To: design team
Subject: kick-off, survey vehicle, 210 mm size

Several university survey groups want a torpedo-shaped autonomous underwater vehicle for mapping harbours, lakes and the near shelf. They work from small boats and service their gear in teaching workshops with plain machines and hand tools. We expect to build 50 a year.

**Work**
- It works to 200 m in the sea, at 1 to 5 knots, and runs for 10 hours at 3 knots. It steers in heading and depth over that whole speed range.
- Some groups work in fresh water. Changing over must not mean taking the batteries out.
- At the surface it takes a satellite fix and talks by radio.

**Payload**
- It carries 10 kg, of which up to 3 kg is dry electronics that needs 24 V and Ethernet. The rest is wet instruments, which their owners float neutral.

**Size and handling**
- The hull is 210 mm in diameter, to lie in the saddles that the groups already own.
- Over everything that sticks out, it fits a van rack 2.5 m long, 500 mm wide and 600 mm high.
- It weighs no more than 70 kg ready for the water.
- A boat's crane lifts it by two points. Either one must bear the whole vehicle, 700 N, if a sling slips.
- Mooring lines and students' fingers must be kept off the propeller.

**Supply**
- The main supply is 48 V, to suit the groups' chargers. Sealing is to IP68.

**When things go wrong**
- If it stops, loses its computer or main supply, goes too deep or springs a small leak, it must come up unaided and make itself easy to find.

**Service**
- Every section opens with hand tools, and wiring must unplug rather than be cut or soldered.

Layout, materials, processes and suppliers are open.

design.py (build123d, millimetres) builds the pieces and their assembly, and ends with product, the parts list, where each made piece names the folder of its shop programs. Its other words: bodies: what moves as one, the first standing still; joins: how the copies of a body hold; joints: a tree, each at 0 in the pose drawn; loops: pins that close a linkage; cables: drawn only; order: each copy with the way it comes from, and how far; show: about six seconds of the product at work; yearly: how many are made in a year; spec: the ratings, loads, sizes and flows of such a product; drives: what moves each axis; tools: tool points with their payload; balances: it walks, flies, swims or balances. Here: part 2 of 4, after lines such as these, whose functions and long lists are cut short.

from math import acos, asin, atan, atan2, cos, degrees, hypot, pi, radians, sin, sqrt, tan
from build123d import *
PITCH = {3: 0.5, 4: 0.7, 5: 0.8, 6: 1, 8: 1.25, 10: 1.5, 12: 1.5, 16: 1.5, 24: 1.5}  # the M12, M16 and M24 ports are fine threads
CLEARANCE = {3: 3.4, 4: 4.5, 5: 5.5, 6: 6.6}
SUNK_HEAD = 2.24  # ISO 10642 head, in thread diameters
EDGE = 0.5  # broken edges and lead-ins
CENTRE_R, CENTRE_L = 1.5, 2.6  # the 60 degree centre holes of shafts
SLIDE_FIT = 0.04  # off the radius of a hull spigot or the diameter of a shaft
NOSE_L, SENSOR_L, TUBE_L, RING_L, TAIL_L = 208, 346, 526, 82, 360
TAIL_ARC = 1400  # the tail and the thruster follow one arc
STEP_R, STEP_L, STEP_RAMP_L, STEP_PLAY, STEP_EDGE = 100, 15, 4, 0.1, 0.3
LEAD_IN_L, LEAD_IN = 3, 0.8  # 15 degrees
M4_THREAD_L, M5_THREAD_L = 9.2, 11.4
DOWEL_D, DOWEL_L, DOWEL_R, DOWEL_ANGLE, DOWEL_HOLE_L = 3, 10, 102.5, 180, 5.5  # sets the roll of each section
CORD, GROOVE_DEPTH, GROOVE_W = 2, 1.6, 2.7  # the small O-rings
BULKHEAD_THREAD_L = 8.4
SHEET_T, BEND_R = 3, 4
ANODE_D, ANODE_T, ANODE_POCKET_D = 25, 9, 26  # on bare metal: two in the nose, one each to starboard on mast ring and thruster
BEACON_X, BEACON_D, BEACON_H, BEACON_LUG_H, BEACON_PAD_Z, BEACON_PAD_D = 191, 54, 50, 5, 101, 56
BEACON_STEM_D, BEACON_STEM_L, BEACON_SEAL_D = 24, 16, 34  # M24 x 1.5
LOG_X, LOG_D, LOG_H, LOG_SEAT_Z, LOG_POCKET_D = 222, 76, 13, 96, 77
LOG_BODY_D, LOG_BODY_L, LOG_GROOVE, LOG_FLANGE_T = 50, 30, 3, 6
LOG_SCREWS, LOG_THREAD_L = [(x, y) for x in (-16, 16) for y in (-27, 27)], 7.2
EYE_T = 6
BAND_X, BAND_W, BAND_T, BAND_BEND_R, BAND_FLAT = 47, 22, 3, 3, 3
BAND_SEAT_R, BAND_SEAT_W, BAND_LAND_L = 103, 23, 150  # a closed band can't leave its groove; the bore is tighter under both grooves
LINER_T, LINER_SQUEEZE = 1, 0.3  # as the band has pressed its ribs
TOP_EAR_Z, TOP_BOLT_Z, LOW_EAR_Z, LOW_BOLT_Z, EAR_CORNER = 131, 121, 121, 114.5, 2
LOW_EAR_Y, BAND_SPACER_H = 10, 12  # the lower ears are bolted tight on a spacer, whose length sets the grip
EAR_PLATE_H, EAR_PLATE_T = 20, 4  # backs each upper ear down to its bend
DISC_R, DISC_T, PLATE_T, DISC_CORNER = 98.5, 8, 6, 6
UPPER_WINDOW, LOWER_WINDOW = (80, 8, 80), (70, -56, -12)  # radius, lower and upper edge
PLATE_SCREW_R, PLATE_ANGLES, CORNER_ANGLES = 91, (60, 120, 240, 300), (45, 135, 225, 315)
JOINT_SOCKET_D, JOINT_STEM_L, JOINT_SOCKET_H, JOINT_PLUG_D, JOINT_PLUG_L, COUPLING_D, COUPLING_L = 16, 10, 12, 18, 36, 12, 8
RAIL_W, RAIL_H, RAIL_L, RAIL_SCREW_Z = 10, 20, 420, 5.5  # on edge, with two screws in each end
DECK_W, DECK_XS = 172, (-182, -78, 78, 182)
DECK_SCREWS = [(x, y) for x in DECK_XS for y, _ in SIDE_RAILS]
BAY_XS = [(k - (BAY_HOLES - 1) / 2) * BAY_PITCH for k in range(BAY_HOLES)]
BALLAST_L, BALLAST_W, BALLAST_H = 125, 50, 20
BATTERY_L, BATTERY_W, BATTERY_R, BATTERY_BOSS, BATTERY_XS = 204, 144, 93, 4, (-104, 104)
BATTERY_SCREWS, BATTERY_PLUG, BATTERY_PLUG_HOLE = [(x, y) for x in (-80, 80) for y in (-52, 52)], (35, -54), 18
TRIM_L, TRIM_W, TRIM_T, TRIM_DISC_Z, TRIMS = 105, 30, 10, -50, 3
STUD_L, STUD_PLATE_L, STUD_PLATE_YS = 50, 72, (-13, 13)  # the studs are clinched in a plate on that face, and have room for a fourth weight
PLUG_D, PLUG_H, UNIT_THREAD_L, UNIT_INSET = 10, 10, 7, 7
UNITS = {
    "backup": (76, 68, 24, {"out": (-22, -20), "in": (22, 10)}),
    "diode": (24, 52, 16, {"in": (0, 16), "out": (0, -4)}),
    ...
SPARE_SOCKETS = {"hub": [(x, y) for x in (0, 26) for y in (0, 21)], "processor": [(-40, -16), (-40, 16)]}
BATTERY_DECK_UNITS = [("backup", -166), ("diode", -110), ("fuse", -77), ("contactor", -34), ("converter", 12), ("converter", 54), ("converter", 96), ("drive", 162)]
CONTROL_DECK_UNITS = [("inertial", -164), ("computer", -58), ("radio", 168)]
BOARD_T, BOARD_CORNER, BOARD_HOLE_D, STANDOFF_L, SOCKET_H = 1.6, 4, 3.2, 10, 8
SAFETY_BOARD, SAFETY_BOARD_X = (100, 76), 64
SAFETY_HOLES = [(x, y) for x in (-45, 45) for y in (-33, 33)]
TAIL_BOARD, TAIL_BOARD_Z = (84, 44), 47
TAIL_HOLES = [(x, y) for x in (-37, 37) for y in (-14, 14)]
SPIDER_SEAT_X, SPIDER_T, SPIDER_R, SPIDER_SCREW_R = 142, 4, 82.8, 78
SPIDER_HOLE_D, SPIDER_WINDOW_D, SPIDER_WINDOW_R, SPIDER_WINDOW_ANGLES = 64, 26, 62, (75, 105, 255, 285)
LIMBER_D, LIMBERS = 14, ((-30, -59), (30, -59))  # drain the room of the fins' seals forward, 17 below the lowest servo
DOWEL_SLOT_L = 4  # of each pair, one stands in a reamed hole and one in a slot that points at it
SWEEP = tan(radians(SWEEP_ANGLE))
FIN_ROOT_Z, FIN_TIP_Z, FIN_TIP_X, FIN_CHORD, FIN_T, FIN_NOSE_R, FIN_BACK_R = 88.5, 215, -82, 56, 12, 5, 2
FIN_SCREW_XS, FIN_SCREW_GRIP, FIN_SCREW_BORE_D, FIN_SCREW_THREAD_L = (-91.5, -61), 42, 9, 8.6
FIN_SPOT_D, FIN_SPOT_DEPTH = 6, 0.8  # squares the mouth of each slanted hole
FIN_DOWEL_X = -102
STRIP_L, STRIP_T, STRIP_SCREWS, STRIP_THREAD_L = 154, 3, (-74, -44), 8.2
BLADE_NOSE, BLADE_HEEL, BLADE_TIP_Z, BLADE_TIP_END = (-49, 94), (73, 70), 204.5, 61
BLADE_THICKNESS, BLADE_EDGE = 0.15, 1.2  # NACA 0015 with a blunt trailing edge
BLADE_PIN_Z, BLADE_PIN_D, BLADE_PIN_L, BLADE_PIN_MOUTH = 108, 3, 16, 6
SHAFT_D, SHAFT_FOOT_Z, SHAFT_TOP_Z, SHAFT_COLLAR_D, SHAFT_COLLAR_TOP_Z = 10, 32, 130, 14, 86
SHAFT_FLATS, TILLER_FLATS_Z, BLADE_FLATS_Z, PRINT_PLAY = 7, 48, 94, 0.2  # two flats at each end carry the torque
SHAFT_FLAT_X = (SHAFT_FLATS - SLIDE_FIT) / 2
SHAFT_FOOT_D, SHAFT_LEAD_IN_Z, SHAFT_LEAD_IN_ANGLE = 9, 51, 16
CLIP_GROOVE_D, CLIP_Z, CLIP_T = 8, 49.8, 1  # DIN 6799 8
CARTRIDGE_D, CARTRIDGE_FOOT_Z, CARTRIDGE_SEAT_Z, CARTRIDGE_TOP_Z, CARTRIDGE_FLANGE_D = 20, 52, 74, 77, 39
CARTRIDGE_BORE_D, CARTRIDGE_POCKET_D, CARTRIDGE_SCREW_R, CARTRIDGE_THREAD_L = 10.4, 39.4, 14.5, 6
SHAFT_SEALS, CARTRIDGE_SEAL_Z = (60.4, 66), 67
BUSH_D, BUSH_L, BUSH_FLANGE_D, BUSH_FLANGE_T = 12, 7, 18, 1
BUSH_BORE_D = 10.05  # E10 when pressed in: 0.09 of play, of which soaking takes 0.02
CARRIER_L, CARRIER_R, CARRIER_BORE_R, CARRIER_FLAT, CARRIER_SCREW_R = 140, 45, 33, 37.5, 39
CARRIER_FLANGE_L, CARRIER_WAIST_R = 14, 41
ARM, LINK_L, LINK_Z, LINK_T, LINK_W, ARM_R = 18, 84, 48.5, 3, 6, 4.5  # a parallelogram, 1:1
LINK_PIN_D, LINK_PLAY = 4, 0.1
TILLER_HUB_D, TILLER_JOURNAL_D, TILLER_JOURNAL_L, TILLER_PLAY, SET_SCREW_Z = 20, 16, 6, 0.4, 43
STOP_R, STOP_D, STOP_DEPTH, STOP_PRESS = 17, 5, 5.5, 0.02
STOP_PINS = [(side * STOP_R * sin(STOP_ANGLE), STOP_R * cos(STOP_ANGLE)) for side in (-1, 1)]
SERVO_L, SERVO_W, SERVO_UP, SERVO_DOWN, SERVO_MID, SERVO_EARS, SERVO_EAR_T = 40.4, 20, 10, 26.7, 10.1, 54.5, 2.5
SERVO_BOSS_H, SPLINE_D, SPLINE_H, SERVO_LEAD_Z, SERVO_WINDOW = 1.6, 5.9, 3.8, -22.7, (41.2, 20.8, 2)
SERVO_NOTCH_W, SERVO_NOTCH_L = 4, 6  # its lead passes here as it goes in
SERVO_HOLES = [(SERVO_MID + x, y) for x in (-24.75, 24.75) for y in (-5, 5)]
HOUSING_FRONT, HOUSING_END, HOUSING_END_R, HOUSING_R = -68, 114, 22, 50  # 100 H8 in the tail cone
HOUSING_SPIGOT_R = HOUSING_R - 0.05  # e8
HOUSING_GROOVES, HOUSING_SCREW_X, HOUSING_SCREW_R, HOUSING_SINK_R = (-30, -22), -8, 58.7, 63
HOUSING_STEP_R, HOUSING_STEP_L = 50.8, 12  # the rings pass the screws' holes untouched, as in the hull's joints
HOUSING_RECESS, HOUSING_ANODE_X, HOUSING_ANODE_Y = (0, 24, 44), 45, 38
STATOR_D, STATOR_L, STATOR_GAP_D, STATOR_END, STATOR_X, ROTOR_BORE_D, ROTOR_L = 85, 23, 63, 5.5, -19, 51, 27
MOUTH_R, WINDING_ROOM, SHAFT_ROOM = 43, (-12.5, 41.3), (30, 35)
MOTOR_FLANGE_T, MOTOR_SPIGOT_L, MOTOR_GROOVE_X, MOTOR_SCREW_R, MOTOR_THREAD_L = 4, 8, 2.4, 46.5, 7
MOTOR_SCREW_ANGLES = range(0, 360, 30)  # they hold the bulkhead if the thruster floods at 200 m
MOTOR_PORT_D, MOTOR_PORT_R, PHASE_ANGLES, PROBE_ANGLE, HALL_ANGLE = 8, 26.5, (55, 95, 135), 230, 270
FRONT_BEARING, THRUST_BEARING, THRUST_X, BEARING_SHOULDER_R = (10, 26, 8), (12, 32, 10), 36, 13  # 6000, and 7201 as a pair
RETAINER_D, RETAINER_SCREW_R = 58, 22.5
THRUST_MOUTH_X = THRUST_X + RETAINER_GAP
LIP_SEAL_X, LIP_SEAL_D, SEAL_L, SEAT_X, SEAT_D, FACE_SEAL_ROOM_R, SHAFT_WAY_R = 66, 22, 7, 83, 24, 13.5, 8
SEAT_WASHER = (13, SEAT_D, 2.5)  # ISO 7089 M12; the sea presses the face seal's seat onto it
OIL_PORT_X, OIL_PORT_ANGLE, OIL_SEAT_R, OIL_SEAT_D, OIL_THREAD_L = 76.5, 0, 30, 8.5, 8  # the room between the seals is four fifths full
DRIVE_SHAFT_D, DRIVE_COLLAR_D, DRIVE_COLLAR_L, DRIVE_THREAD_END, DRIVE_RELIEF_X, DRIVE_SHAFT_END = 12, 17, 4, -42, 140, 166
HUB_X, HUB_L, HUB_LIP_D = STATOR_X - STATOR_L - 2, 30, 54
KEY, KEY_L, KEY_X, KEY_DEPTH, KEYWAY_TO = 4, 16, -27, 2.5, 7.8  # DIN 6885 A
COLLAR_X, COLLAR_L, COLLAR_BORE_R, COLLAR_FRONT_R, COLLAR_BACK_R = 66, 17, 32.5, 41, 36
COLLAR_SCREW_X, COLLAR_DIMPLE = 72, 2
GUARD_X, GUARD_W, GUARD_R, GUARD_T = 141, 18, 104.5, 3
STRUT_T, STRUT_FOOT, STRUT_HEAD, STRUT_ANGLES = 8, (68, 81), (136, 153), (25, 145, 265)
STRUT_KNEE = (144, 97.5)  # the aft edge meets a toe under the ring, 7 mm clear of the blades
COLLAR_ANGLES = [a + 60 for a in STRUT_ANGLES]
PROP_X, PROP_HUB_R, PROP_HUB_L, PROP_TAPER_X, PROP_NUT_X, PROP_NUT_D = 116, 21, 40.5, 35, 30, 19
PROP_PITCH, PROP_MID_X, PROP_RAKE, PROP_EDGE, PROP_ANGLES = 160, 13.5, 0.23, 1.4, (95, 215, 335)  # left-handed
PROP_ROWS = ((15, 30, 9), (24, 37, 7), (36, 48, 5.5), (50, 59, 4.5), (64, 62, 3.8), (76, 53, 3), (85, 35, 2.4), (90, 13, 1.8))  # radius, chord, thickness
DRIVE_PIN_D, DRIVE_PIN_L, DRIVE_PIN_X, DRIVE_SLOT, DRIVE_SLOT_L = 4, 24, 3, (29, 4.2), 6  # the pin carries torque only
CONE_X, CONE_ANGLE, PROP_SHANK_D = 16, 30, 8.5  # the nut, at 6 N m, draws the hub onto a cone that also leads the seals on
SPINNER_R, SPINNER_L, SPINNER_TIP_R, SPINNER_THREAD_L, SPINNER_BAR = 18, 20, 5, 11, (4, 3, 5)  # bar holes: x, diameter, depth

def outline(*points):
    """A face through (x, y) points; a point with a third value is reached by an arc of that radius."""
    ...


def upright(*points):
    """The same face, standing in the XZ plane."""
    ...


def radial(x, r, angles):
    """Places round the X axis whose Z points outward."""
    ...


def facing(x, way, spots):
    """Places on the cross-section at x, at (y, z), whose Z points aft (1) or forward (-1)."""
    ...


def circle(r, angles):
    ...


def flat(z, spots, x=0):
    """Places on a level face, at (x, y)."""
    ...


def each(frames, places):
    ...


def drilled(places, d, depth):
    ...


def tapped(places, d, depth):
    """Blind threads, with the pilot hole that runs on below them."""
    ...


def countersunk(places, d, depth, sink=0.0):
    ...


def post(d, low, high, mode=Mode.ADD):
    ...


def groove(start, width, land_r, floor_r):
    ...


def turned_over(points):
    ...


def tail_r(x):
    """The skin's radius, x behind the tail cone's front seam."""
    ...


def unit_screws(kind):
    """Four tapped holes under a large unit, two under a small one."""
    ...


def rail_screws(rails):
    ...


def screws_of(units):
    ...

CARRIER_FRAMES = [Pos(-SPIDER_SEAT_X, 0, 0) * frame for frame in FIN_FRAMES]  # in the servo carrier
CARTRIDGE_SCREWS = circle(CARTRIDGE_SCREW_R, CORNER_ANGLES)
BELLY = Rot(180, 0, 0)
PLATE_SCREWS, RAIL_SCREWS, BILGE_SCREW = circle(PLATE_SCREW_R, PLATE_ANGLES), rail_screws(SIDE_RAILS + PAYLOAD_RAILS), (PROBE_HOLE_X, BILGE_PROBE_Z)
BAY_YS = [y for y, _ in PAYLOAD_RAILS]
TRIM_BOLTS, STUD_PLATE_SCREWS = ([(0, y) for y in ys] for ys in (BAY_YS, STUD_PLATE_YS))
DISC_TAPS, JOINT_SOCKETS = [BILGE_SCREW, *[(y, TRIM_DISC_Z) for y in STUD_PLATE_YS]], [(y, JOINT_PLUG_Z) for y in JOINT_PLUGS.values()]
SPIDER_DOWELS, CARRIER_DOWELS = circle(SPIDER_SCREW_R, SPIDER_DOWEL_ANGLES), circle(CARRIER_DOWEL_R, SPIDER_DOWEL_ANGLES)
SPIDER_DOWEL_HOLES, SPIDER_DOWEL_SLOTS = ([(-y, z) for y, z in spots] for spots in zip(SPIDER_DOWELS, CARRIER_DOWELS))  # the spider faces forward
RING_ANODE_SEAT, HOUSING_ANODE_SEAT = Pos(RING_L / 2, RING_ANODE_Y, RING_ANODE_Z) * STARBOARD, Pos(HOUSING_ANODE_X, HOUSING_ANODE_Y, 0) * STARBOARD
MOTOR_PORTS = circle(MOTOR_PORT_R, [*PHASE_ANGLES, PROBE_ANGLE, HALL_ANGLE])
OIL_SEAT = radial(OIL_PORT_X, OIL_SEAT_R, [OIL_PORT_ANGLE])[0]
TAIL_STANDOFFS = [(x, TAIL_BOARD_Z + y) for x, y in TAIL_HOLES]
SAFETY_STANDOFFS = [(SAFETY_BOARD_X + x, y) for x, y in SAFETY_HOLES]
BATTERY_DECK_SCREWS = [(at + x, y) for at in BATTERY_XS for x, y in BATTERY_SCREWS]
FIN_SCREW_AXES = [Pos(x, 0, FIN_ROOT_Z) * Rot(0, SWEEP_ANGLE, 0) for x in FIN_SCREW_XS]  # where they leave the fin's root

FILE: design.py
def ear_root(face_y):
    """The angle from the upright at which a band leaves the hull, and the height at which its ear runs straight."""
    reach = BAND_SEAT_R + LINER_T + BAND_T + BAND_BEND_R
    angle = asin((face_y + BAND_T + BAND_BEND_R) / hypot(reach, BAND_FLAT)) + atan(BAND_FLAT / reach)
    return angle, reach * cos(angle) + BAND_FLAT * sin(angle)


def make_band_half():
    """Two halves grip the eye above, and are drawn together below. Origin: on the hull's axis."""
    inner, outer, wide = BAND_SEAT_R + LINER_T, BAND_SEAT_R + LINER_T + BAND_T, BAND_BEND_R + BAND_T

    def ear(face_y, tip, way):
        angle, z = ear_root(face_y)
        on = [(r * sin(angle) - run * cos(angle), way * (r * cos(angle) + run * sin(angle))) for r in (inner, outer) for run in (0, BAND_FLAT)]
        return [on[0], on[1], (face_y, way * z), (face_y, way * tip), (face_y + BAND_T, way * tip), (face_y + BAND_T, way * z), on[3], on[2]]

    top, low = ear(EYE_T / 2, TOP_EAR_Z, 1), ear(LOW_EAR_Y, LOW_EAR_Z, -1)
    with BuildPart() as band:
        extrude(Plane.YZ * outline((*top[0], -inner), top[1], (*top[2], wide), *top[3:6], (*top[6], -BAND_BEND_R), top[7],
                                   (*low[7], outer), low[6], (*low[5], -BAND_BEND_R), *low[4:1:-1], (*low[1], wide), low[0]), BAND_W / 2, both=True)
        tips = band.edges().filter_by(Axis.Y).group_by(Axis.Z)
        fillet(tips[0] + tips[-1], EAR_CORNER)
        drilled([Pos(0, EYE_T / 2, TOP_BOLT_Z) * Rot(90, 0, 0), Pos(0, LOW_EAR_Y, -LOW_BOLT_Z) * Rot(90, 0, 0)], CLEARANCE[6], BAND_T)
    return band.part


def make_band_spacer():
    """Stands between the lower ears; its ends are sawn so that the band presses its liner with 800 N. Origin: its middle."""
    with BuildPart() as spacer:
        Box(BAND_W, BAND_SPACER_H, 2 * LOW_EAR_Y)
        drilled([Pos(0, 0, LOW_EAR_Y)], CLEARANCE[6], 2 * LOW_EAR_Y)
    return spacer.part


def make_ear_plate():
    """Origin: on the ear, at its bolt."""
    with BuildPart() as plate:
        with BuildSketch():
            RectangleRounded(BAND_W, EAR_PLATE_H, EAR_CORNER)
            Circle(CLEARANCE[6] / 2, mode=Mode.SUBTRACT)
        extrude(amount=EAR_PLATE_T)
    return plate.part


# ================================================================ trays
def tray_end(*windows):
    with BuildSketch() as end:
        Circle(DISC_R)
        for r, low, high in windows:
            with BuildSketch(mode=Mode.SUBTRACT) as window:
                Circle(r)
                with Locations((0, low)):
                    Rectangle(2 * DISC_R, high - low, align=(Align.CENTER, Align.MIN), mode=Mode.INTERSECT)
                fillet(window.vertices().filter_by(lambda v: abs(v.X) > 1 and min(abs(v.Y - low), abs(v.Y - high)) < 0.01), DISC_CORNER)
    return end.sketch


def make_tray_plate():
    """Holds a loaded tray out from the mast ring while its tube is off. Origin: the face toward the rails, which is up."""
    with BuildPart() as plate:
        extrude(tray_end(UPPER_WINDOW, LOWER_WINDOW), -PLATE_T)
        countersunk(flat(0, PLATE_SCREWS), 5, PLATE_T)
        countersunk([place * BELLY for place in flat(-PLATE_T, RAIL_SCREWS)], 4, PLATE_T)
    return plate.part


def make_tray_disc():
    """Rides in the tube and carries a stack of trim weights; the fore one also holds the joint's sockets. Origin: the face toward the rails, which is up."""
    with BuildPart() as disc:
        extrude(tray_end(UPPER_WINDOW), -DISC_T)
        countersunk([place * BELLY for place in flat(-DISC_T, RAIL_SCREWS)], 4, DISC_T)
        drilled(flat(0, DISC_TAPS), 3, DISC_T)
        drilled(flat(0, JOINT_SOCKETS), JOINT_SOCKET_D, DISC_T)
    return disc.part


def make_stud_plate():
    """Two studs are clinched in it, flush with its underside, so that the trim nuts are worked from one side."""
    with BuildPart() as plate:
        with BuildSketch():
            RectangleRounded(TRIM_W, STUD_PLATE_L, BEND_R)
        extrude(amount=SHEET_T)
        drilled(flat(SHEET_T, TRIM_BOLTS), 5, SHEET_T)
        countersunk(flat(SHEET_T, STUD_PLATE_SCREWS), 3, SHEET_T)
    return plate.part


def rail_bar():
    with BuildPart() as bar:
        Box(RAIL_L, RAIL_W, RAIL_H)
        for way in (-1, 1):
            tapped(facing(way * RAIL_L / 2, way, rail_screws([(0, 0)])), 4, M5_THREAD_L)
    return bar.part


def make_tray_rail():
    with BuildPart() as rail:
        add(rail_bar())
        tapped(flat(RAIL_H / 2, [(x, 0) for x in DECK_XS]), 4, M5_THREAD_L)
    return rail.part


def make_payload_rail():
    """Payload, dummy bars and the payload's hub are screwed to a pair of these from below. They lie lowest in the hull, so they are of steel."""
    with BuildPart() as rail:
        add(rail_bar())
        drilled(flat(RAIL_H / 2, [(x, 0) for x in BAY_XS]), CLEARANCE[5], RAIL_H)
    return rail.part


def deck_plate(units):
    with BuildSketch() as plate:
        RectangleRounded(RAIL_L - 2, DECK_W, BEND_R)
        with Locations(*DECK_SCREWS, *screws_of(units)):
            Circle(CLEARANCE[4] / 2, mode=Mode.SUBTRACT)
    return plate.sketch


def make_battery_deck():
    """The batteries hang below it; it is also the converters' heat sink."""
    with BuildPart() as deck:
        extrude(deck_plate(BATTERY_DECK_UNITS), SHEET_T)
        drilled(flat(SHEET_T, BATTERY_DECK_SCREWS), CLEARANCE[5], SHEET_T)
        drilled(flat(SHEET_T, [(x + BATTERY_PLUG[0], BATTERY_PLUG[1]) for x in BATTERY_XS]), BATTERY_PLUG_HOLE, SHEET_T)
    return deck.part


def make_control_deck():
    with BuildPart() as deck:
        extrude(deck_plate(CONTROL_DECK_UNITS), SHEET_T)
        with BuildSketch():
            with Locations(*[(x, y) for x in (-130, 0, 130) for y in (-59, 59)]):
                SlotOverall(100, 20)  # ways for the leads of the joint's sockets and of the payload
        extrude(amount=SHEET_T, mode=Mode.SUBTRACT)
        drilled(flat(SHEET_T, SAFETY_STANDOFFS), 3, SHEET_T)
    return deck.part


def make_trim_weight():
    with BuildPart() as weight:
        Box(TRIM_W, TRIM_L, TRIM_T, align=(Align.CENTER, Align.CENTER, Align.MIN))
        drilled(flat(TRIM_T, TRIM_BOLTS), CLEARANCE[5], TRIM_T)
    return weight.part


def make_dummy_bar():
    """Stands in for one kilo of a payload's electronics. Origin: the middle of its underside."""
    with BuildPart() as bar:
        Box(BALLAST_W, BALLAST_L, BALLAST_H, align=(Align.CENTER, Align.CENTER, Align.MIN))
        tapped([place * BELLY for place in flat(0, [(0, y) for y in BAY_YS])], 5, M5_THREAD_L)
    return bar.part


def bare_board(size, holes):
    with BuildPart() as board:
        with BuildSketch():
            RectangleRounded(*size, BOARD_CORNER)
            with Locations(*holes):
                Circle(BOARD_HOLE_D / 2, mode=Mode.SUBTRACT)
        extrude(amount=BOARD_T)
    return board.part


def make_safety_board():
    """Watchdog, contactor driver, drop-weight release with its own timer, and the supply of radio, strobe and beacon."""
    return bare_board(SAFETY_BOARD, SAFETY_HOLES)


def make_tail_board():
    """RS-485 in; four servo pulses and four fused supplies out."""
    return bare_board(TAIL_BOARD, TAIL_HOLES)


# ================================================================ fins and their drives; origin: where the shaft meets the hull's axis
def fin_corners():
    root = FIN_TIP_X - SWEEP * (FIN_TIP_Z - FIN_ROOT_Z)
    return (root, FIN_ROOT_Z), (root + FIN_CHORD, FIN_ROOT_Z), (FIN_TIP_X + FIN_CHORD, FIN_TIP_Z), (FIN_TIP_X, FIN_TIP_Z)


def make_fin():
    """The fixed stabiliser ahead of a blade."""
    with BuildPart() as fin:
        extrude(upright(*fin_corners()), FIN_T / 2, both=True)
        leading, trailing = fin.edges().filter_by(lambda e: e.length > FIN_TIP_Z - FIN_ROOT_Z).group_by(Axis.X)
        fillet(leading, FIN_NOSE_R)
        fillet(trailing, FIN_BACK_R)
        seats = each(FIN_SCREW_AXES, [Pos(0, 0, FIN_SCREW_GRIP)])
        drilled(each(seats, [BELLY]), FIN_SCREW_BORE_D, FIN_TIP_Z - FIN_ROOT_Z)
        drilled(seats, CLEARANCE[5], FIN_SCREW_GRIP + 2)
        drilled(each(FIN_SCREW_AXES, [Pos(0, 0, FIN_SPOT_DEPTH)]), FIN_SPOT_D, 2 * FIN_SPOT_DEPTH)
        tapped(flat(FIN_TIP_Z, [(x, 0) for x in STRIP_SCREWS]), 4, STRIP_THREAD_L)
        drilled([Pos(FIN_DOWEL_X, 0, FIN_ROOT_Z) * BELLY], DOWEL_D + 0.1, DOWEL_HOLE_L)
    return fin.part


def make_tip_strip():
    """Keeps lines and weed off the blade's tip, and springs back from a knock. Origin: its underside, over the shaft."""
    with BuildPart() as strip:
        with BuildSketch():
            with Locations((FIN_TIP_X + STRIP_L / 2, 0)):
                RectangleRounded(STRIP_L, FIN_T, FIN_NOSE_R)
            with Locations(*[(x, 0) for x in STRIP_SCREWS]):
                Circle(CLEARANCE[4] / 2, mode=Mode.SUBTRACT)
        extrude(amount=STRIP_T)
    return strip.part


def blade_section(z):
    nose = BLADE_NOSE[0] + SWEEP * (z - BLADE_NOSE[1])
    chord = BLADE_HEEL[0] + (BLADE_TIP_END - BLADE_HEEL[0]) * (z - BLADE_HEEL[1]) / (BLADE_TIP_Z - BLADE_HEEL[1]) - nose
    steps = [(1 - cos(pi * k / 12)) / 2 for k in range(13)]
    side = [(nose + chord * s, 5 * BLADE_THICKNESS * chord * (0.2969 * sqrt(s) - 0.126 * s - 0.3516 * s**2 + 0.2843 * s**3 - 0.1036 * s**4) + BLADE_EDGE / 2 * s) for s in steps]
    with BuildSketch(Plane.XY.offset(z)) as section:
        with BuildLine():
            foil = Spline(*side[::-1], *[(x, -y) for x, y in side[1:]])
            Line(foil @ 1, foil @ 0)
        make_face()
    return section.sketch


def make_blade():
    slope = degrees(atan2(BLADE_NOSE[1] - BLADE_HEEL[1], BLADE_HEEL[0] - BLADE_NOSE[0]))
    with BuildPart() as blade:
        loft([blade_section(BLADE_HEEL[1] - 2), blade_section(BLADE_TIP_Z)], ruled=True)
        split(bisect_by=Plane(Pos(BLADE_NOSE[0], 0, BLADE_NOSE[1]) * Rot(0, slope, 0)))  # the root follows the tail cone
        post(SHAFT_COLLAR_D + EDGE, CARTRIDGE_TOP_Z, SHAFT_COLLAR_TOP_Z, Mode.SUBTRACT)
        post(SHAFT_D, CARTRIDGE_TOP_Z, BLADE_FLATS_Z + 1, Mode.SUBTRACT)
        with BuildSketch(Plane.XY.offset(BLADE_FLATS_Z)):
            Circle((SHAFT_D + PRINT_PLAY) / 2)
            Rectangle(SHAFT_FLATS + PRINT_PLAY, 2 * SHAFT_D, mode=Mode.INTERSECT)
        extrude(amount=SHAFT_TOP_Z + 2 - BLADE_FLATS_Z, mode=Mode.SUBTRACT)
        with Locations(*blade_pin_mouths()):
            CounterSinkHole(BLADE_PIN_D / 2, BLADE_PIN_MOUTH / 2, 10, counter_sink_angle=90)
    return blade.part


def blade_pin_mouths():
    return [Pos(0, side * (BLADE_PIN_L + BLADE_PIN_MOUTH - BLADE_PIN_D) / 2, BLADE_PIN_Z) * Rot(-90 * side, 0, 0) for side in (-1, 1)]


def make_fin_shaft():
    """Cold-drawn bar. It goes into its cartridge foot first, and only the lead-in cone and the journal touch the seals."""
    r, collar, bush = (SHAFT_D - SLIDE_FIT) / 2, SHAFT_COLLAR_D / 2, CARTRIDGE_TOP_Z + BUSH_FLANGE_T
    foot = (SHAFT_FOOT_D - SLIDE_FIT) / 2
    journal = SHAFT_LEAD_IN_Z + (r - foot) / tan(radians(SHAFT_LEAD_IN_ANGLE))
    with BuildPart() as shaft:
        revolve(upright(*turned_over([(SHAFT_FOOT_Z + CENTRE_L, 0), (SHAFT_FOOT_Z, CENTRE_R), (SHAFT_FOOT_Z, foot - EDGE), (SHAFT_FOOT_Z + 2, foot),
                                      *groove(CLIP_Z - 0.05, CLIP_T + 0.1, foot, CLIP_GROOVE_D / 2), (SHAFT_LEAD_IN_Z, foot), (journal, r),
                                      (bush, r), (bush, collar), (SHAFT_COLLAR_TOP_Z, collar), (SHAFT_COLLAR_TOP_Z, r),
                                      (SHAFT_TOP_Z - EDGE, r), (SHAFT_TOP_Z, r - EDGE), (SHAFT_TOP_Z, CENTRE_R), (SHAFT_TOP_Z - CENTRE_L, 0)])), Axis.Z)
        for end, root, way in ((SHAFT_FOOT_Z, TILLER_FLATS_Z, 1), (SHAFT_TOP_Z, BLADE_FLATS_Z, -1)):
            for side in (-1, 1):
                cut = upright((side * SHAFT_FLAT_X, end), (side * SHAFT_FLAT_X, root), (side * (SHAFT_FLAT_X + 2), root + 2 * way), (side * (SHAFT_FLAT_X + 2), end))
                extrude(cut, SHAFT_D, both=True, mode=Mode.SUBTRACT)
        drilled(blade_pin_mouths()[:1], BLADE_PIN_D, 2 * SHAFT_D)
    return shaft.part


def make_seal_cartridge():
    """Two bushes with two rings between them; it comes out with its shaft."""
    r, flange, bore, seat = (CARTRIDGE_D - SLIDE_FIT) / 2, CARTRIDGE_FLANGE_D / 2, CARTRIDGE_BORE_D / 2, BUSH_D / 2
    foot, top, lead = CARTRIDGE_FOOT_Z, CARTRIDGE_TOP_Z, 0.3
    seals = [p for z in SHAFT_SEALS for p in groove(z, GROOVE_W, bore, SHAFT_D / 2 + GROOVE_DEPTH)]
    with BuildPart() as cartridge:
        revolve(upright(*turned_over([(foot + lead, seat), (foot, seat + lead), (foot, r - EDGE), (foot + 2, r),
                                      *groove(CARTRIDGE_SEAL_Z, GROOVE_W, r, CARTRIDGE_D / 2 - GROOVE_DEPTH), (CARTRIDGE_SEAT_Z, r),
                                      (CARTRIDGE_SEAT_Z, flange), (top - EDGE, flange), (top, flange - EDGE), (top, seat + lead), (top - lead, seat),
                                      (top - BUSH_L + EDGE, seat), (top - BUSH_L + EDGE, bore), *seals[::-1],
                                      (foot + BUSH_L - EDGE, bore), (foot + BUSH_L - EDGE, seat)])), Axis.Z)
        countersunk(flat(top, CARTRIDGE_SCREWS), 3, top - CARTRIDGE_SEAT_Z)
    return cartridge.part


def tiller_sketch():
    with BuildSketch() as arm:
        Circle(TILLER_HUB_D / 2)
        with Locations((0, ARM / 2)):
            SlotCenterToCenter(ARM, 2 * ARM_R, rotation=90)
        fillet(arm.vertices().filter_by(lambda v: abs(abs(v.X) - ARM_R) < 0.01 and v.Y < TILLER_HUB_D / 2), 3.5)
    return arm.sketch


def make_tiller():
    """Its journal keeps it in the carrier until the shaft is plugged in; the set screw takes up the flats' play."""
    low, top = CARRIER_FLAT + TILLER_PLAY, LINK_Z - LINK_PLAY
    with BuildPart() as tiller:
        extrude(Pos(0, 0, low) * tiller_sketch(), top - low)
        post(TILLER_JOURNAL_D - 2 * TILLER_PLAY, low - TILLER_JOURNAL_L, low)
        chamfer(tiller.edges().group_by(Axis.Z)[0], EDGE)
        with Locations((0, 0, top)):
            CounterSinkHole(SHAFT_FLATS / 2 - 0.1, SHAFT_FOOT_D / 2 + EDGE, 20, counter_sink_angle=90)
            Box(SHAFT_FLATS, SHAFT_FOOT_D, 2 * top, mode=Mode.SUBTRACT)
        drilled([Pos(0, ARM, top)], 3, top - low)
        drilled(facing(TILLER_HUB_D / 2, 1, [(0, SET_SCREW_Z)]), 4, TILLER_HUB_D / 2)
    return tiller.part


def make_link():
    """Origin: its underside, at the tiller's pin."""
    with BuildPart() as link:
        with BuildSketch():
            with Locations((-LINK_L / 2, 0)):
                Rectangle(LINK_L, LINK_W)
            with Locations((0, 0), (-LINK_L, 0)):
                Circle(ARM_R)
        extrude(amount=LINK_T)
        drilled([Pos(0, 0, LINK_T)], LINK_PIN_D, LINK_T)
        drilled([Pos(-LINK_L, 0, LINK_T)], 3, LINK_T)
    return link.part


def make_servo_carrier():
    """A tube with four flats, one for each fin's servo and tiller. Origin: its front face."""
    faces = each(CARRIER_FRAMES, [Pos(0, 0, CARRIER_FLAT)])
    with BuildPart() as carrier:
        revolve(outline((0, CARRIER_BORE_R), (0, CARRIER_R), (CARRIER_FLANGE_L, CARRIER_R), (CARRIER_FLANGE_L, CARRIER_WAIST_R),
                        (CARRIER_L, CARRIER_WAIST_R), (CARRIER_L, CARRIER_BORE_R)), Axis.X)
        Box(CARRIER_L, 2 * CARRIER_FLAT, 2 * CARRIER_FLAT, align=(Align.MIN, Align.CENTER, Align.CENTER), mode=Mode.INTERSECT)
        with BuildSketch(*each(faces, [Pos(SERVO_MID - LINK_L, 0, 0)])):
            RectangleRounded(*SERVO_WINDOW)
            with Locations((-SERVO_WINDOW[0] / 2, 0)):
                SlotOverall(2 * SERVO_NOTCH_L, SERVO_NOTCH_W)
        extrude(amount=-8, mode=Mode.SUBTRACT)
        drilled(each(faces, flat(0, SERVO_HOLES, -LINK_L)), 4, 8)
        drilled(faces, TILLER_JOURNAL_D, 8)
        drilled(each(faces, flat(0, STOP_PINS)), STOP_D - STOP_PRESS, 9)
        tapped(facing(0, -1, circle(CARRIER_SCREW_R, CORNER_ANGLES)), 4, M4_THREAD_L)
        drilled(facing(0, -1, CARRIER_DOWELS), DOWEL_D, DOWEL_HOLE_L)
    return carrier.part


def dowel_slots():
    """Each points at the hole of its pair, so it sets the roll and leaves the dowels' distance free."""
    with BuildSketch() as slots:
        for hole, slot in zip(SPIDER_DOWEL_HOLES, SPIDER_DOWEL_SLOTS):
            with Locations(slot):
                SlotOverall(DOWEL_SLOT_L, DOWEL_D + SLIDE_FIT, rotation=degrees(atan2(hole[1] - slot[1], hole[0] - slot[0])))
    return slots.sketch


def make_spider():
    """Holds the carrier in the tail cone. Origin: its seated face; up is forward."""
    with BuildPart() as spider:
        with BuildSketch():
            Circle(SPIDER_R)
            Circle(SPIDER_HOLE_D / 2, mode=Mode.SUBTRACT)
            with Locations(*circle(SPIDER_WINDOW_R, SPIDER_WINDOW_ANGLES)):
                Circle(SPIDER_WINDOW_D / 2, mode=Mode.SUBTRACT)
            with Locations(*LIMBERS):
                Circle(LIMBER_D / 2, mode=Mode.SUBTRACT)
        extrude(amount=SPIDER_T)
        drilled(flat(SPIDER_T, circle(SPIDER_SCREW_R, CORNER_ANGLES) + circle(CARRIER_SCREW_R, CORNER_ANGLES)), CLEARANCE[4], SPIDER_T)
        drilled(flat(SPIDER_T, TAIL_STANDOFFS), 3, SPIDER_T)
        drilled(flat(SPIDER_T, SPIDER_DOWEL_HOLES), DOWEL_D + SLIDE_FIT, SPIDER_T)
        extrude(dowel_slots(), SPIDER_T, mode=Mode.SUBTRACT)
    return spider.part

# ================================================================ thruster; origin: its seam
def make_thruster_housing():
    r, stator, washer = HOUSING_SPIGOT_R, STATOR_D / 2 + 0.03, SEAT_X - SEAT_WASHER[2]
    seat, thrust_end = COLLAR_BORE_R - SLIDE_FIT / 2, THRUST_X + 2 * THRUST_BEARING[2]
    grooves = [p for start in HOUSING_GROOVES for p in groove(start, GROOVE_W, r, HOUSING_R - GROOVE_DEPTH)]
    mouth, pocket, race = HOUSING_FRONT + MOTOR_SPIGOT_L + 1, RETAINER_D / 2 + 0.2, THRUST_BEARING[1] / 2
    step, (start, end, recess) = HOUSING_STEP_R - STEP_PLAY, HOUSING_RECESS
    with BuildPart() as housing:
        revolve(outline((HOUSING_FRONT, MOUTH_R + EDGE), (HOUSING_FRONT, r - EDGE), (HOUSING_FRONT + 2, r), *grooves,
                        (-HOUSING_STEP_L - LEAD_IN_L, r), (-HOUSING_STEP_L, step), (0, step),
                        (0, tail_r(TAIL_L) - EDGE), (EDGE, tail_r(TAIL_L + EDGE)), (COLLAR_X, tail_r(TAIL_L + COLLAR_X), TAIL_ARC), (COLLAR_X, seat),
                        (COLLAR_X + COLLAR_L, seat), (HOUSING_END, HOUSING_END_R), (HOUSING_END, FACE_SEAL_ROOM_R), (SEAT_X + SEAL_L + 2, FACE_SEAL_ROOM_R),
                        (SEAT_X + SEAL_L, SEAT_D / 2), (washer, SEAT_D / 2), (washer, LIP_SEAL_D / 2 + 0.3), (washer - 1, LIP_SEAL_D / 2), (LIP_SEAL_X, LIP_SEAL_D / 2),
                        (LIP_SEAL_X, SHAFT_WAY_R), (thrust_end + 6, SHAFT_WAY_R), (thrust_end + 6, BEARING_SHOULDER_R), (thrust_end, BEARING_SHOULDER_R),
                        (thrust_end, race), (THRUST_MOUTH_X + EDGE, race), (THRUST_MOUTH_X, race + EDGE), (THRUST_MOUTH_X, pocket), (SHAFT_ROOM[0], pocket), SHAFT_ROOM,
                        *groove(end, start - end, SHAFT_ROOM[1], recess),
                        (WINDING_ROOM[0], SHAFT_ROOM[1]), WINDING_ROOM, (STATOR_X, WINDING_ROOM[1]), (STATOR_X, stator), (mouth + 2, stator),
                        (mouth, MOUTH_R), (HOUSING_FRONT + 2, MOUTH_R)), Axis.X)
        tapped(radial(HOUSING_SCREW_X, step, CORNER_ANGLES), 4, M4_THREAD_L)
        drilled([HOUSING_ANODE_SEAT * BELLY], ANODE_POCKET_D, 15)
        tapped([HOUSING_ANODE_SEAT], 5, BULKHEAD_THREAD_L)
        tapped(facing(HOUSING_FRONT, -1, circle(MOTOR_SCREW_R, MOTOR_SCREW_ANGLES)), 3, MOTOR_THREAD_L)
        tapped(facing(THRUST_MOUTH_X, -1, circle(RETAINER_SCREW_R, CORNER_ANGLES)), 4, M4_THREAD_L)
        drilled(radial(COLLAR_SCREW_X, seat, COLLAR_ANGLES), CLEARANCE[4], COLLAR_DIMPLE)
        drilled(radial(OIL_PORT_X, seat, [OIL_PORT_ANGLE]), OIL_SEAT_D, seat - OIL_SEAT_R)
        drilled([OIL_SEAT], 4, OIL_THREAD_L)
        drilled([OIL_SEAT], 4 - PITCH[4], OIL_SEAT_R - SHAFT_WAY_R)
    return housing.part


def make_motor_bulkhead():
    """Sealed, so that a leaking thruster can't flood the hull. Origin: its face on the housing."""
    r, flange, race = MOUTH_R - SLIDE_FIT / 2, HOUSING_R - EDGE, FRONT_BEARING[1] / 2
    with BuildPart() as bulkhead:
        revolve(outline((-MOTOR_FLANGE_T, 0), (-MOTOR_FLANGE_T, flange - 0.2), (0.2 - MOTOR_FLANGE_T, flange), (0, flange), (0, r),
                        *groove(MOTOR_GROOVE_X, GROOVE_W, r, MOUTH_R - GROOVE_DEPTH), (MOTOR_SPIGOT_L - 1.5, r), (MOTOR_SPIGOT_L, r - EDGE),
                        (MOTOR_SPIGOT_L, race + EDGE), (MOTOR_SPIGOT_L - EDGE, race), (-EDGE, race), (-EDGE, 0)), Axis.X)
        drilled(facing(-MOTOR_FLANGE_T, -1, circle(MOTOR_SCREW_R, MOTOR_SCREW_ANGLES)), CLEARANCE[3], MOTOR_FLANGE_T)
        drilled(facing(-MOTOR_FLANGE_T, -1, MOTOR_PORTS), MOTOR_PORT_D, MOTOR_FLANGE_T + MOTOR_SPIGOT_L)
    return bulkhead.part


def make_bearing_retainer():
    with BuildPart() as retainer:
        with BuildSketch():
            Circle(RETAINER_D / 2)
            Circle(BEARING_SHOULDER_R, mode=Mode.SUBTRACT)
        extrude(amount=SPIDER_T)
        drilled(flat(SPIDER_T, circle(RETAINER_SCREW_R, CORNER_ANGLES)), CLEARANCE[4], SPIDER_T)
    return retainer.part


def cone_end(d):
    """Where the propeller's seat has narrowed to the diameter d, from the hub's front face."""
    return CONE_X + (DRIVE_SHAFT_D - d) / 2 / tan(radians(CONE_ANGLE))


def make_propeller_shaft():
    """M12 x 1 in front for the rotor's nut, M8 behind for the propeller's."""
    r, slip, journal, collar = DRIVE_SHAFT_D / 2, (DRIVE_SHAFT_D - SLIDE_FIT) / 2, FRONT_BEARING[0] / 2, DRIVE_COLLAR_D / 2
    shoulder, thrust_end = HOUSING_FRONT + FRONT_BEARING[2], THRUST_X + 2 * THRUST_BEARING[2]
    with BuildPart() as shaft:
        revolve(outline((HOUSING_FRONT + CENTRE_L, 0), (HOUSING_FRONT, CENTRE_R), (HOUSING_FRONT, journal - EDGE), (HOUSING_FRONT + EDGE, journal),
                        (shoulder, journal), (shoulder, r - 0.6), (shoulder + 0.6, r),
                        (DRIVE_THREAD_END, r), (DRIVE_THREAD_END, r - 0.7), (DRIVE_THREAD_END + 2, r - 0.7), (DRIVE_THREAD_END + 2, slip),
                        (THRUST_X - 1, slip), (THRUST_X, r), (thrust_end, r), (thrust_end, collar), (thrust_end + DRIVE_COLLAR_L, collar), (thrust_end + DRIVE_COLLAR_L, r),
                        (PROP_X - 1, r), (PROP_X, slip), (PROP_X + cone_end(2 * slip), slip), (PROP_X + cone_end(8), 4), *groove(DRIVE_RELIEF_X, 2.5, 4, 3.1),
                        (DRIVE_SHAFT_END - 0.8, 4), (DRIVE_SHAFT_END, 3.2), (DRIVE_SHAFT_END, CENTRE_R), (DRIVE_SHAFT_END - CENTRE_L, 0)), Axis.X)
        with BuildSketch(Plane.XY.offset(r - KEY_DEPTH)):
            with Locations((KEY_X, 0)):
                SlotOverall(KEY_L, KEY)
        extrude(amount=KEY, mode=Mode.SUBTRACT)
        drilled(radial(PROP_X + DRIVE_PIN_X, r, [0]), DRIVE_PIN_D, DRIVE_SHAFT_D)
    return shaft.part


def make_rotor_hub():
    """The rotor is bonded on it, against the lip. Origin: its front face."""
    r, bore = ROTOR_BORE_D / 2 - 0.02, DRIVE_SHAFT_D / 2
    with BuildPart() as hub:
        revolve(outline((0, bore + EDGE), (0, r - EDGE), (EDGE, r), (ROTOR_L, r), (ROTOR_L, HUB_LIP_D / 2), (HUB_L - EDGE, HUB_LIP_D / 2),
                        (HUB_L, HUB_LIP_D / 2 - EDGE), (HUB_L, bore + EDGE), (HUB_L - EDGE, bore), (EDGE, bore)), Axis.X)
        Box(HUB_L, KEY, KEYWAY_TO, align=(Align.MIN, Align.CENTER, Align.MIN), mode=Mode.SUBTRACT)
    return hub.part


def make_shaft_spacer():
    """Carries the nut's load from the rotor hub to the thrust bearings."""
    with BuildPart() as spacer:
        post(DRIVE_COLLAR_D, 0, THRUST_X - HUB_X - HUB_L)
        post(DRIVE_SHAFT_D + 0.2, 0, THRUST_X - HUB_X - HUB_L, Mode.SUBTRACT)
        chamfer(spacer.edges().filter_by(GeomType.CIRCLE), 0.3)
    return spacer.part


def propeller_chord(r, chord):
    """The middle of a blade's section, and the way from there to its trailing edge."""
    pitch = atan(PROP_PITCH / (2 * pi * r))
    return Vector(PROP_MID_X + PROP_RAKE * r, 0), Vector(sin(pitch), cos(pitch)) * chord / 2, pitch


def propeller_blade():
    with BuildPart() as blade:
        for r, chord, thickness in PROP_ROWS:
            mid, half, pitch = propeller_chord(r, chord)
            edge = Vector(PROP_EDGE / 2 / cos(pitch), 0)
            belly = Vector(thickness / cos(pitch), 0) - edge
            with BuildSketch(Plane.XY.offset(r)):
                with BuildLine():
                    back = Bezier(mid - half - edge, mid - belly, mid + half - edge)
                    face = Bezier(mid + half + edge, mid + belly, mid - half + edge)
                    Line(back @ 1, face @ 0)
                    Line(face @ 1, back @ 0)
                make_face()
        loft()
    return blade.part


def make_propeller():
    """Origin: the hub's front face."""
    with BuildPart() as propeller:
        revolve(outline((0, 0), (0, PROP_HUB_R), (PROP_TAPER_X, PROP_HUB_R), (PROP_HUB_L, SPINNER_R), (PROP_HUB_L, 0)), Axis.X)
        blade = propeller_blade()
        add([Rot(a - PROP_ANGLES[0], 0, 0) * blade for a in PROP_ANGLES])
        revolve(outline((0, 0), (0, DRIVE_SHAFT_D / 2), (CONE_X, DRIVE_SHAFT_D / 2), (cone_end(PROP_SHANK_D), PROP_SHANK_D / 2),
                        (PROP_HUB_L, PROP_SHANK_D / 2), (PROP_HUB_L, 0)), Axis.X, mode=Mode.SUBTRACT)
        drilled(facing(PROP_HUB_L, 1, [(0, 0)]), PROP_NUT_D, PROP_HUB_L - PROP_NUT_X)
        with BuildSketch(Plane.YZ):
            SlotOverall(*DRIVE_SLOT, rotation=90)
        extrude(amount=DRIVE_SLOT_L, mode=Mode.SUBTRACT)
    return propeller.part


def make_spinner():
    """Screws onto the shaft's end behind the locknut; a pin spanner turns it."""
    with BuildPart() as spinner:
        revolve(outline((0, 0), (0, SPINNER_R), (SPINNER_L - 1.5, SPINNER_TIP_R + 1, 30), (SPINNER_L, 0, 13)), Axis.X)
        tapped(facing(0, -1, [(0, 0)]), 8, SPINNER_THREAD_L)
        drilled(radial(SPINNER_BAR[0], SPINNER_R, (0, 180)), *SPINNER_BAR[1:])
    return spinner.part


def collar_r(x):
    return COLLAR_FRONT_R + (COLLAR_BACK_R - COLLAR_FRONT_R) * (x - COLLAR_X) / COLLAR_L


def make_guard_collar():
    end = COLLAR_X + COLLAR_L
    with BuildPart() as collar:
        revolve(outline((COLLAR_X, COLLAR_BORE_R + EDGE), (COLLAR_X, COLLAR_FRONT_R - EDGE), (COLLAR_X + EDGE, collar_r(COLLAR_X + EDGE)),
                        (end - EDGE, collar_r(end - EDGE)), (end, COLLAR_BACK_R - EDGE), (end, COLLAR_BORE_R + EDGE), (end - EDGE, COLLAR_BORE_R),
                        (COLLAR_X + EDGE, COLLAR_BORE_R)), Axis.X)
        drilled(radial(COLLAR_SCREW_X, COLLAR_FRONT_R, COLLAR_ANGLES), 4, 10)
        drilled(radial(OIL_PORT_X, COLLAR_FRONT_R, [OIL_PORT_ANGLE]), OIL_SEAT_D, 10)  # reaches the oil plug
    return collar.part


def make_guard_strut():
    head_r = sqrt((GUARD_R - GUARD_T)**2 - (STRUT_T / 2)**2)  # its corners touch the ring
    with BuildPart() as strut:
        extrude(upright(*[(x, collar_r(x)) for x in STRUT_FOOT], STRUT_KNEE, (STRUT_HEAD[1], STRUT_KNEE[1]),
                        *[(x, head_r) for x in STRUT_HEAD[::-1]]), STRUT_T / 2, both=True)
    return strut.part


def make_guard_ring():
    """Rolled from strip and butt-welded. Origin: its front edge."""
    with BuildPart() as ring:
        with BuildSketch(Plane.YZ):
            Circle(GUARD_R)
            Circle(GUARD_R - GUARD_T, mode=Mode.SUBTRACT)
        extrude(amount=GUARD_W)
    return ring.part


# ================================================================ bought: fasteners, seals and bearings
def hexagon(across_flats, low, high, mode=Mode.ADD):
    with BuildSketch(Plane.XY.offset(low)) as flats:
        RegularPolygon(across_flats / 2, 6, major_radius=False)
    extrude(flats.sketch, high - low, mode=mode)


def make_cap_screw(d, length):
    """ISO 4762"""
    head, key = {3: (5.5, 2.5), 4: (7, 3), 5: (8.5, 4), 6: (10, 5)}[d]
    with BuildPart() as screw:
        post(head, 0, d)
        chamfer(screw.edges().group_by(Axis.Z)[-1], d / 10)
        post(d, -length, 0)
        hexagon(key, 0.45 * d, d, Mode.SUBTRACT)
    return screw.part


def make_sunk_screw(d, length):
    """ISO 10642"""
    head = SUNK_HEAD * d / 2
    with BuildPart() as screw:
        revolve(upright((0, 0), (0, -length), (d / 2, -length), (d / 2, d / 2 - head), (head, 0)), Axis.Z)
        hexagon({3: 2, 4: 2.5, 5: 3}[d], -0.44 * d, 0, Mode.SUBTRACT)
    return screw.part


def make_button_screw(d, length):
    """ISO 7380"""
    head, height, key = {3: (5.7, 1.65, 2), 4: (7.6, 2.2, 2.5), 6: (10.5, 3.3, 4)}[d]
    with BuildPart() as screw:
        revolve(upright((0, height), (0, -length), (d / 2, -length), (d / 2, 0), (head / 2, 0), (head / 2, 0.15 * height), (0.62 * key, height, -0.6 * head)), Axis.Z)
        hexagon(key, 0.4 * height, height, Mode.SUBTRACT)
    return screw.part


def make_set_screw(d, length):
    """ISO 4026"""
    with BuildPart() as screw:
        post(d, -length, 0)
        chamfer(screw.edges().group_by(Axis.Z)[0], 0.12 * d)
        hexagon(d / 2, -0.58 * d, 0, Mode.SUBTRACT)
    return screw.part


def make_stud(d, length):
    """Self-clinching, with a flush head. Origin: that head."""
    with BuildPart() as stud:
        post(d, 0, length)
        chamfer(stud.edges().group_by(Axis.Z)[-1], 0.12 * d)
    return stud.part


def make_nut(d, across_flats, height, insert=0.0):
    """ISO 4035, or ISO 10511 with its nylon insert"""
    with BuildPart() as nut:
        hexagon(across_flats, 0, height)
        if insert:
            post(0.92 * across_flats, height, height + insert)
        post(d, 0, height + insert, Mode.SUBTRACT)
    return nut.part


def make_ring(bore, outside, width):
    """A washer, liner, bearing ring or seal seat"""
    with BuildPart() as ring:
        post(outside, 0, width)
        post(bore, 0, width, Mode.SUBTRACT)
    return ring.part


def make_anode():
    with BuildPart() as anode:
        post(ANODE_D, 0, ANODE_T)
        countersunk([Pos(0, 0, ANODE_T)], 5, ANODE_T)
    return anode.part


def make_dowel(d, length):
    """ISO 2338"""
    with BuildPart() as dowel:
        post(d, 0, length)
        chamfer(dowel.edges().filter_by(GeomType.CIRCLE), 0.3)
    return dowel.part


def make_spring_pin():
    """ISO 8752, as its hole has closed it"""
    with BuildPart() as pin:
        post(BLADE_PIN_D, 0, BLADE_PIN_L)
        chamfer(pin.edges().filter_by(GeomType.CIRCLE), 0.3)
        post(0.6 * BLADE_PIN_D, 0, BLADE_PIN_L, Mode.SUBTRACT)
        Box(0.3, BLADE_PIN_D, BLADE_PIN_L, align=(Align.CENTER, Align.MIN, Align.MIN), mode=Mode.SUBTRACT)
    return pin.part


def make_o_ring(bore, cord):
    """Drawn as it lies in its groove, stretched by 5 % at most."""
    with BuildPart() as ring:
        Torus((bore + cord) / 2, cord / 2)
    return ring.part


def make_shaft_clip():
    """DIN 6799 8"""
    with BuildPart() as clip:
        with BuildSketch():
            Circle(CLIP_GROOVE_D)
            Circle(CLIP_GROOVE_D / 2, mode=Mode.SUBTRACT)
            Polygon((0, 0), (2.3, -3.3), (8, -4), (8, 4), (2.3, 3.3), align=None, mode=Mode.SUBTRACT)
        extrude(amount=CLIP_T)
    return clip.part


def make_bush():
    with BuildPart() as bush:
        post(BUSH_D, BUSH_FLANGE_T - BUSH_L, 0)
        chamfer(bush.edges().group_by(Axis.Z)[0], EDGE)
        post(BUSH_FLANGE_D, 0, BUSH_FLANGE_T)
        post(BUSH_BORE_D, -BUSH_L, BUSH_L, Mode.SUBTRACT)
    return bush.part


def make_link_pin():
    """A shoulder screw. Origin: the shoulder's foot."""
    shoulder = LINK_T + 2 * LINK_PLAY
    with BuildPart() as pin:
        post(3, -LINK_T, 0)
        post(LINK_PIN_D - SLIDE_FIT, 0, shoulder)
        post(7, shoulder, shoulder + 2.5)
        hexagon(2, shoulder + 1, shoulder + 2.5, Mode.SUBTRACT)
    return pin.part


def make_standoff():
    with BuildPart() as standoff:
        hexagon(5.5, 0, STANDOFF_L)
        post(3, -5, 0)
        post(3, STANDOFF_L - 6, STANDOFF_L, Mode.SUBTRACT)
    return standoff.part


def make_key():
    with BuildPart() as key:
        with BuildSketch():
            SlotOverall(KEY_L, KEY)
        extrude(amount=KEY)
    return key.part


def make_lip_seal():
    """Its open side, +Z, faces the oil."""
    r, outer = DRIVE_SHAFT_D / 2, LIP_SEAL_D / 2
    with BuildPart() as seal:
        revolve(upright((r + 1.5, 0), (outer - 0.4, 0), (outer, 0.7), (outer, SEAL_L), (outer - 1.3, SEAL_L), (outer - 1.3, 2), (r + 2.2, 2),
                        (r + 2.5, SEAL_L - 0.4), (r + 1.6, SEAL_L - 0.4), (r, 5), (r + 1.4, 2)), Axis.Z)
    return seal.part


def make_face_seal():
    """The turning half: a carbon face, a rubber bellows that grips the shaft, and its spring."""
    length, r = PROP_X - SEAT_X - SEAL_L, DRIVE_SHAFT_D / 2
    grip = 0.96 * r  # its thin sleeve, before it is stretched on
    with BuildPart() as seal:
        revolve(upright((r + 0.8, 0), (9, 0), (9, 2), (11, 2), (11, 7), (9, 8), (9, 10), (grip + 2, 11), (grip + 2, length - 3), (11, length - 3),
                        (11, length), (r + 0.3, length), (r + 0.3, length - 4), (grip, length - 5), (grip, 12), (r + 0.8, 10)), Axis.Z)
    return seal.part


# ================================================================ bought: motor and servos
def make_stator():
    with BuildPart() as stack:
        post(STATOR_D, 0, STATOR_L)
        post(STATOR_GAP_D, 0, STATOR_L, Mode.SUBTRACT)
        with Locations((0, 0, STATOR_L / 2)), PolarLocations(STATOR_GAP_D / 2, 18):
            Box(2.4, 1.2, STATOR_L, mode=Mode.SUBTRACT)  # slot mouths
    return stack.part


def make_windings():
    with BuildPart() as windings:
        for low in (-STATOR_END, STATOR_L):
            post(STATOR_D - 4.4, low, low + STATOR_END)
        post(STATOR_GAP_D + 2.6, -STATOR_END, STATOR_L + STATOR_END, Mode.SUBTRACT)
        with Locations((0, 0, -STATOR_END), (0, 0, STATOR_L + STATOR_END)), PolarLocations(STATOR_D / 2 - 6, 18, start_angle=10):
            Box(10, 1, STATOR_END, mode=Mode.SUBTRACT)  # between the coils
    return windings.part


def make_hall_board():
    """Three Hall sensors reach down beside the magnets."""
    top = STATOR_L + STATOR_END
    with BuildPart() as board:
        post(STATOR_D - 8, top, top + 1.2)
        post(STATOR_GAP_D + 0.8, top, top + 1.2, Mode.SUBTRACT)
        Box(STATOR_D, STATOR_D, 80, align=(Align.MAX, Align.CENTER, Align.CENTER), mode=Mode.SUBTRACT)
        with Locations((0, 0, STATOR_L + 0.2)), PolarLocations(STATOR_GAP_D / 2 + 0.65, 3, start_angle=-12, angular_range=36):
            Box(1, 2.8, STATOR_END + 0.8, align=(Align.CENTER, Align.CENTER, Align.MIN))
    return board.part


def make_rotor():
    with BuildPart() as rotor:
        post(STATOR_GAP_D - 1.2, 0, ROTOR_L)
        post(ROTOR_BORE_D, 0, ROTOR_L, Mode.SUBTRACT)
        with Locations((0, 0, ROTOR_L / 2)), PolarLocations(STATOR_GAP_D / 2 - 0.6, 20):
            Box(6, 0.5, ROTOR_L, mode=Mode.SUBTRACT)  # between the magnets
    return rotor.part


def make_servo_case():
    """Origin: under the ears, on the output's axis."""
    with BuildPart() as case:
        with BuildSketch(Plane.XY.offset(-SERVO_DOWN)):
            with Locations((SERVO_MID, 0)):
                RectangleRounded(SERVO_L, SERVO_W, 1)
        extrude(amount=SERVO_DOWN + SERVO_UP)
        with BuildSketch():
            with Locations((SERVO_MID, 0)):
                RectangleRounded(SERVO_EARS, SERVO_W, 1.6)
            with Locations(*SERVO_HOLES):
                Circle(2.2, mode=Mode.SUBTRACT)
        extrude(amount=SERVO_EAR_T)
        post(13, SERVO_UP, SERVO_UP + SERVO_BOSS_H)
        with Locations((8, 0, 0)):
            post(10, SERVO_UP, SERVO_UP + SERVO_BOSS_H)
        post(SPLINE_D + 0.1, SERVO_UP + SERVO_BOSS_H - 6, SERVO_UP + SERVO_BOSS_H, Mode.SUBTRACT)
    return case.part


def make_servo_output():
    with BuildPart() as output:
        post(SPLINE_D, SERVO_UP + SERVO_BOSS_H - 6, SERVO_UP + SERVO_BOSS_H + SPLINE_H)
    return output.part


def make_servo_horn():
    """A single aluminium arm on the spline, with its screw."""
    low, arm = SERVO_UP + SERVO_BOSS_H + EDGE, LINK_Z + LINK_T + LINK_PLAY - CARRIER_FLAT
    with BuildPart() as horn:
        with BuildSketch(Plane.XY.offset(arm)):
            with Locations((0, ARM / 2)):
                SlotCenterToCenter(ARM, 2 * ARM_R, rotation=90)
            with Locations((0, ARM)):
                Circle(LINK_PIN_D / 2, mode=Mode.SUBTRACT)
        extrude(amount=LINK_T)
        post(2 * ARM_R + 2, low, arm + LINK_T)
        post(5.4, arm + LINK_T, arm + LINK_T + 1.5)
        post(SPLINE_D, low, SERVO_UP + SERVO_BOSS_H + SPLINE_H, Mode.SUBTRACT)
    return horn.part


# ================================================================ bought: batteries, electronics and sensors
def plugs(places):
    """A keyed socket with its plug in it, at each place."""
    with Locations(*places):
        post(PLUG_D + 2, 0, PLUG_H / 2)
        post(PLUG_D, PLUG_H / 2, PLUG_H)
        with Locations((PLUG_D / 2, 0, PLUG_H / 2)):
            Box(1.6, 2, PLUG_H - 2)


def make_unit(kind, d=4, depth=UNIT_THREAD_L):
    """A cased unit with tapped holes below and sockets on top. Origin: the middle of its base."""
    length, width, height, sockets = UNITS[kind]
    with BuildPart() as unit:
        with BuildSketch():
            RectangleRounded(length, width, 3)
        extrude(amount=height)
        chamfer(unit.edges().group_by(Axis.Z)[-1], 1)
        if kind in ("converter", "computer", "processor", "drive"):
            with Locations((0, 0, height / 2 + 1)), GridLocations(1, width, 1, 2), Locations(*[(0, 0, z) for z in range(6 - height // 2, height // 2 - 3, 4)]):
                Box(length - 8, 4, 2, mode=Mode.SUBTRACT)  # cooling ribs
        plugs(flat(height, sockets.values()))
        for spare in flat(height, SPARE_SOCKETS.get(kind, [])):
            with Locations(spare):
                post(PLUG_D + 2, 0, PLUG_H / 2)
                post(PLUG_D, 0, PLUG_H / 2, Mode.SUBTRACT)
        drilled([place * BELLY for place in flat(0, unit_screws(kind))], d, depth)
    return unit.part


def make_battery():
    """Round below, to lie low in the tube. Origin: the deck's underside."""
    with BuildPart() as battery:
        with BuildSketch(Plane.YZ):
            Circle(BATTERY_R)
            with Locations((0, -BATTERY_BOSS)):
                Rectangle(BATTERY_W, BATTERY_R, align=(Align.CENTER, Align.MAX), mode=Mode.INTERSECT)
        extrude(amount=BATTERY_L / 2, both=True)
        chamfer(battery.edges().group_by(Axis.X)[0] + battery.edges().group_by(Axis.X)[-1], 2)
        with Locations(*flat(0, BATTERY_SCREWS)):
            post(14, -BATTERY_BOSS, 0)
        drilled(flat(0, BATTERY_SCREWS), 5, 10)
        plugs(flat(-BATTERY_BOSS, [BATTERY_PLUG]))
    return battery.part


def make_beacon():
    with BuildPart() as beacon:
        post(BEACON_D, 0, BEACON_H)
        fillet(beacon.edges().group_by(Axis.Z)[-1], 2)
        with PolarLocations(BEACON_D / 2 - 8, 4):
            post(11, BEACON_H, BEACON_H + BEACON_LUG_H)
        chamfer(beacon.edges().group_by(Axis.Z)[-1], 1.5)
        post(BEACON_STEM_D, -BEACON_STEM_L, 0)
        with BuildSketch():
            Circle((BEACON_SEAL_D + CORD + GROOVE_W) / 2)
            Circle((BEACON_SEAL_D + CORD - GROOVE_W) / 2, mode=Mode.SUBTRACT)
        extrude(amount=GROOVE_DEPTH, mode=Mode.SUBTRACT)
    return beacon.part


def make_doppler_log():
    """Four beams in a flat face with a bevelled rim. Origin: its seat; +Z points into the sea."""
    r = (LOG_BODY_D - SLIDE_FIT) / 2
    with BuildPart() as log:
        revolve(upright(*turned_over([(LOG_H, 0), (-LOG_BODY_L, 0), (-LOG_BODY_L, r - 1), (3 - LOG_BODY_L, r),
                                      *groove(-LOG_GROOVE - GROOVE_W, GROOVE_W, r, LOG_BODY_D / 2 - GROOVE_DEPTH), (0, r), (0, LOG_D / 2),
                                      (LOG_H - 2.5, LOG_D / 2), (LOG_H, LOG_D / 2 - 12)])), Axis.Z)
        with Locations(*flat(LOG_H, LOG_SCREWS)):
            CounterBoreHole(CLEARANCE[4] / 2, 3.75, LOG_H - LOG_FLANGE_T, LOG_H)
        drilled(flat(LOG_H, circle(14, CORNER_ANGLES)), 18, EDGE)
    return log.part


def make_port_fitting(d, stem, across_flats, head):
    """A penetrator, sensor, socket or blank that seals under its head. Origin: that face."""
    with BuildPart() as fitting:
        post(across_flats + 2, 0, 2)
        hexagon(across_flats - 1, 2, head - 3)
        post(across_flats - 3, head - 3, head)
        post(d, -stem, 0)
    return fitting.part
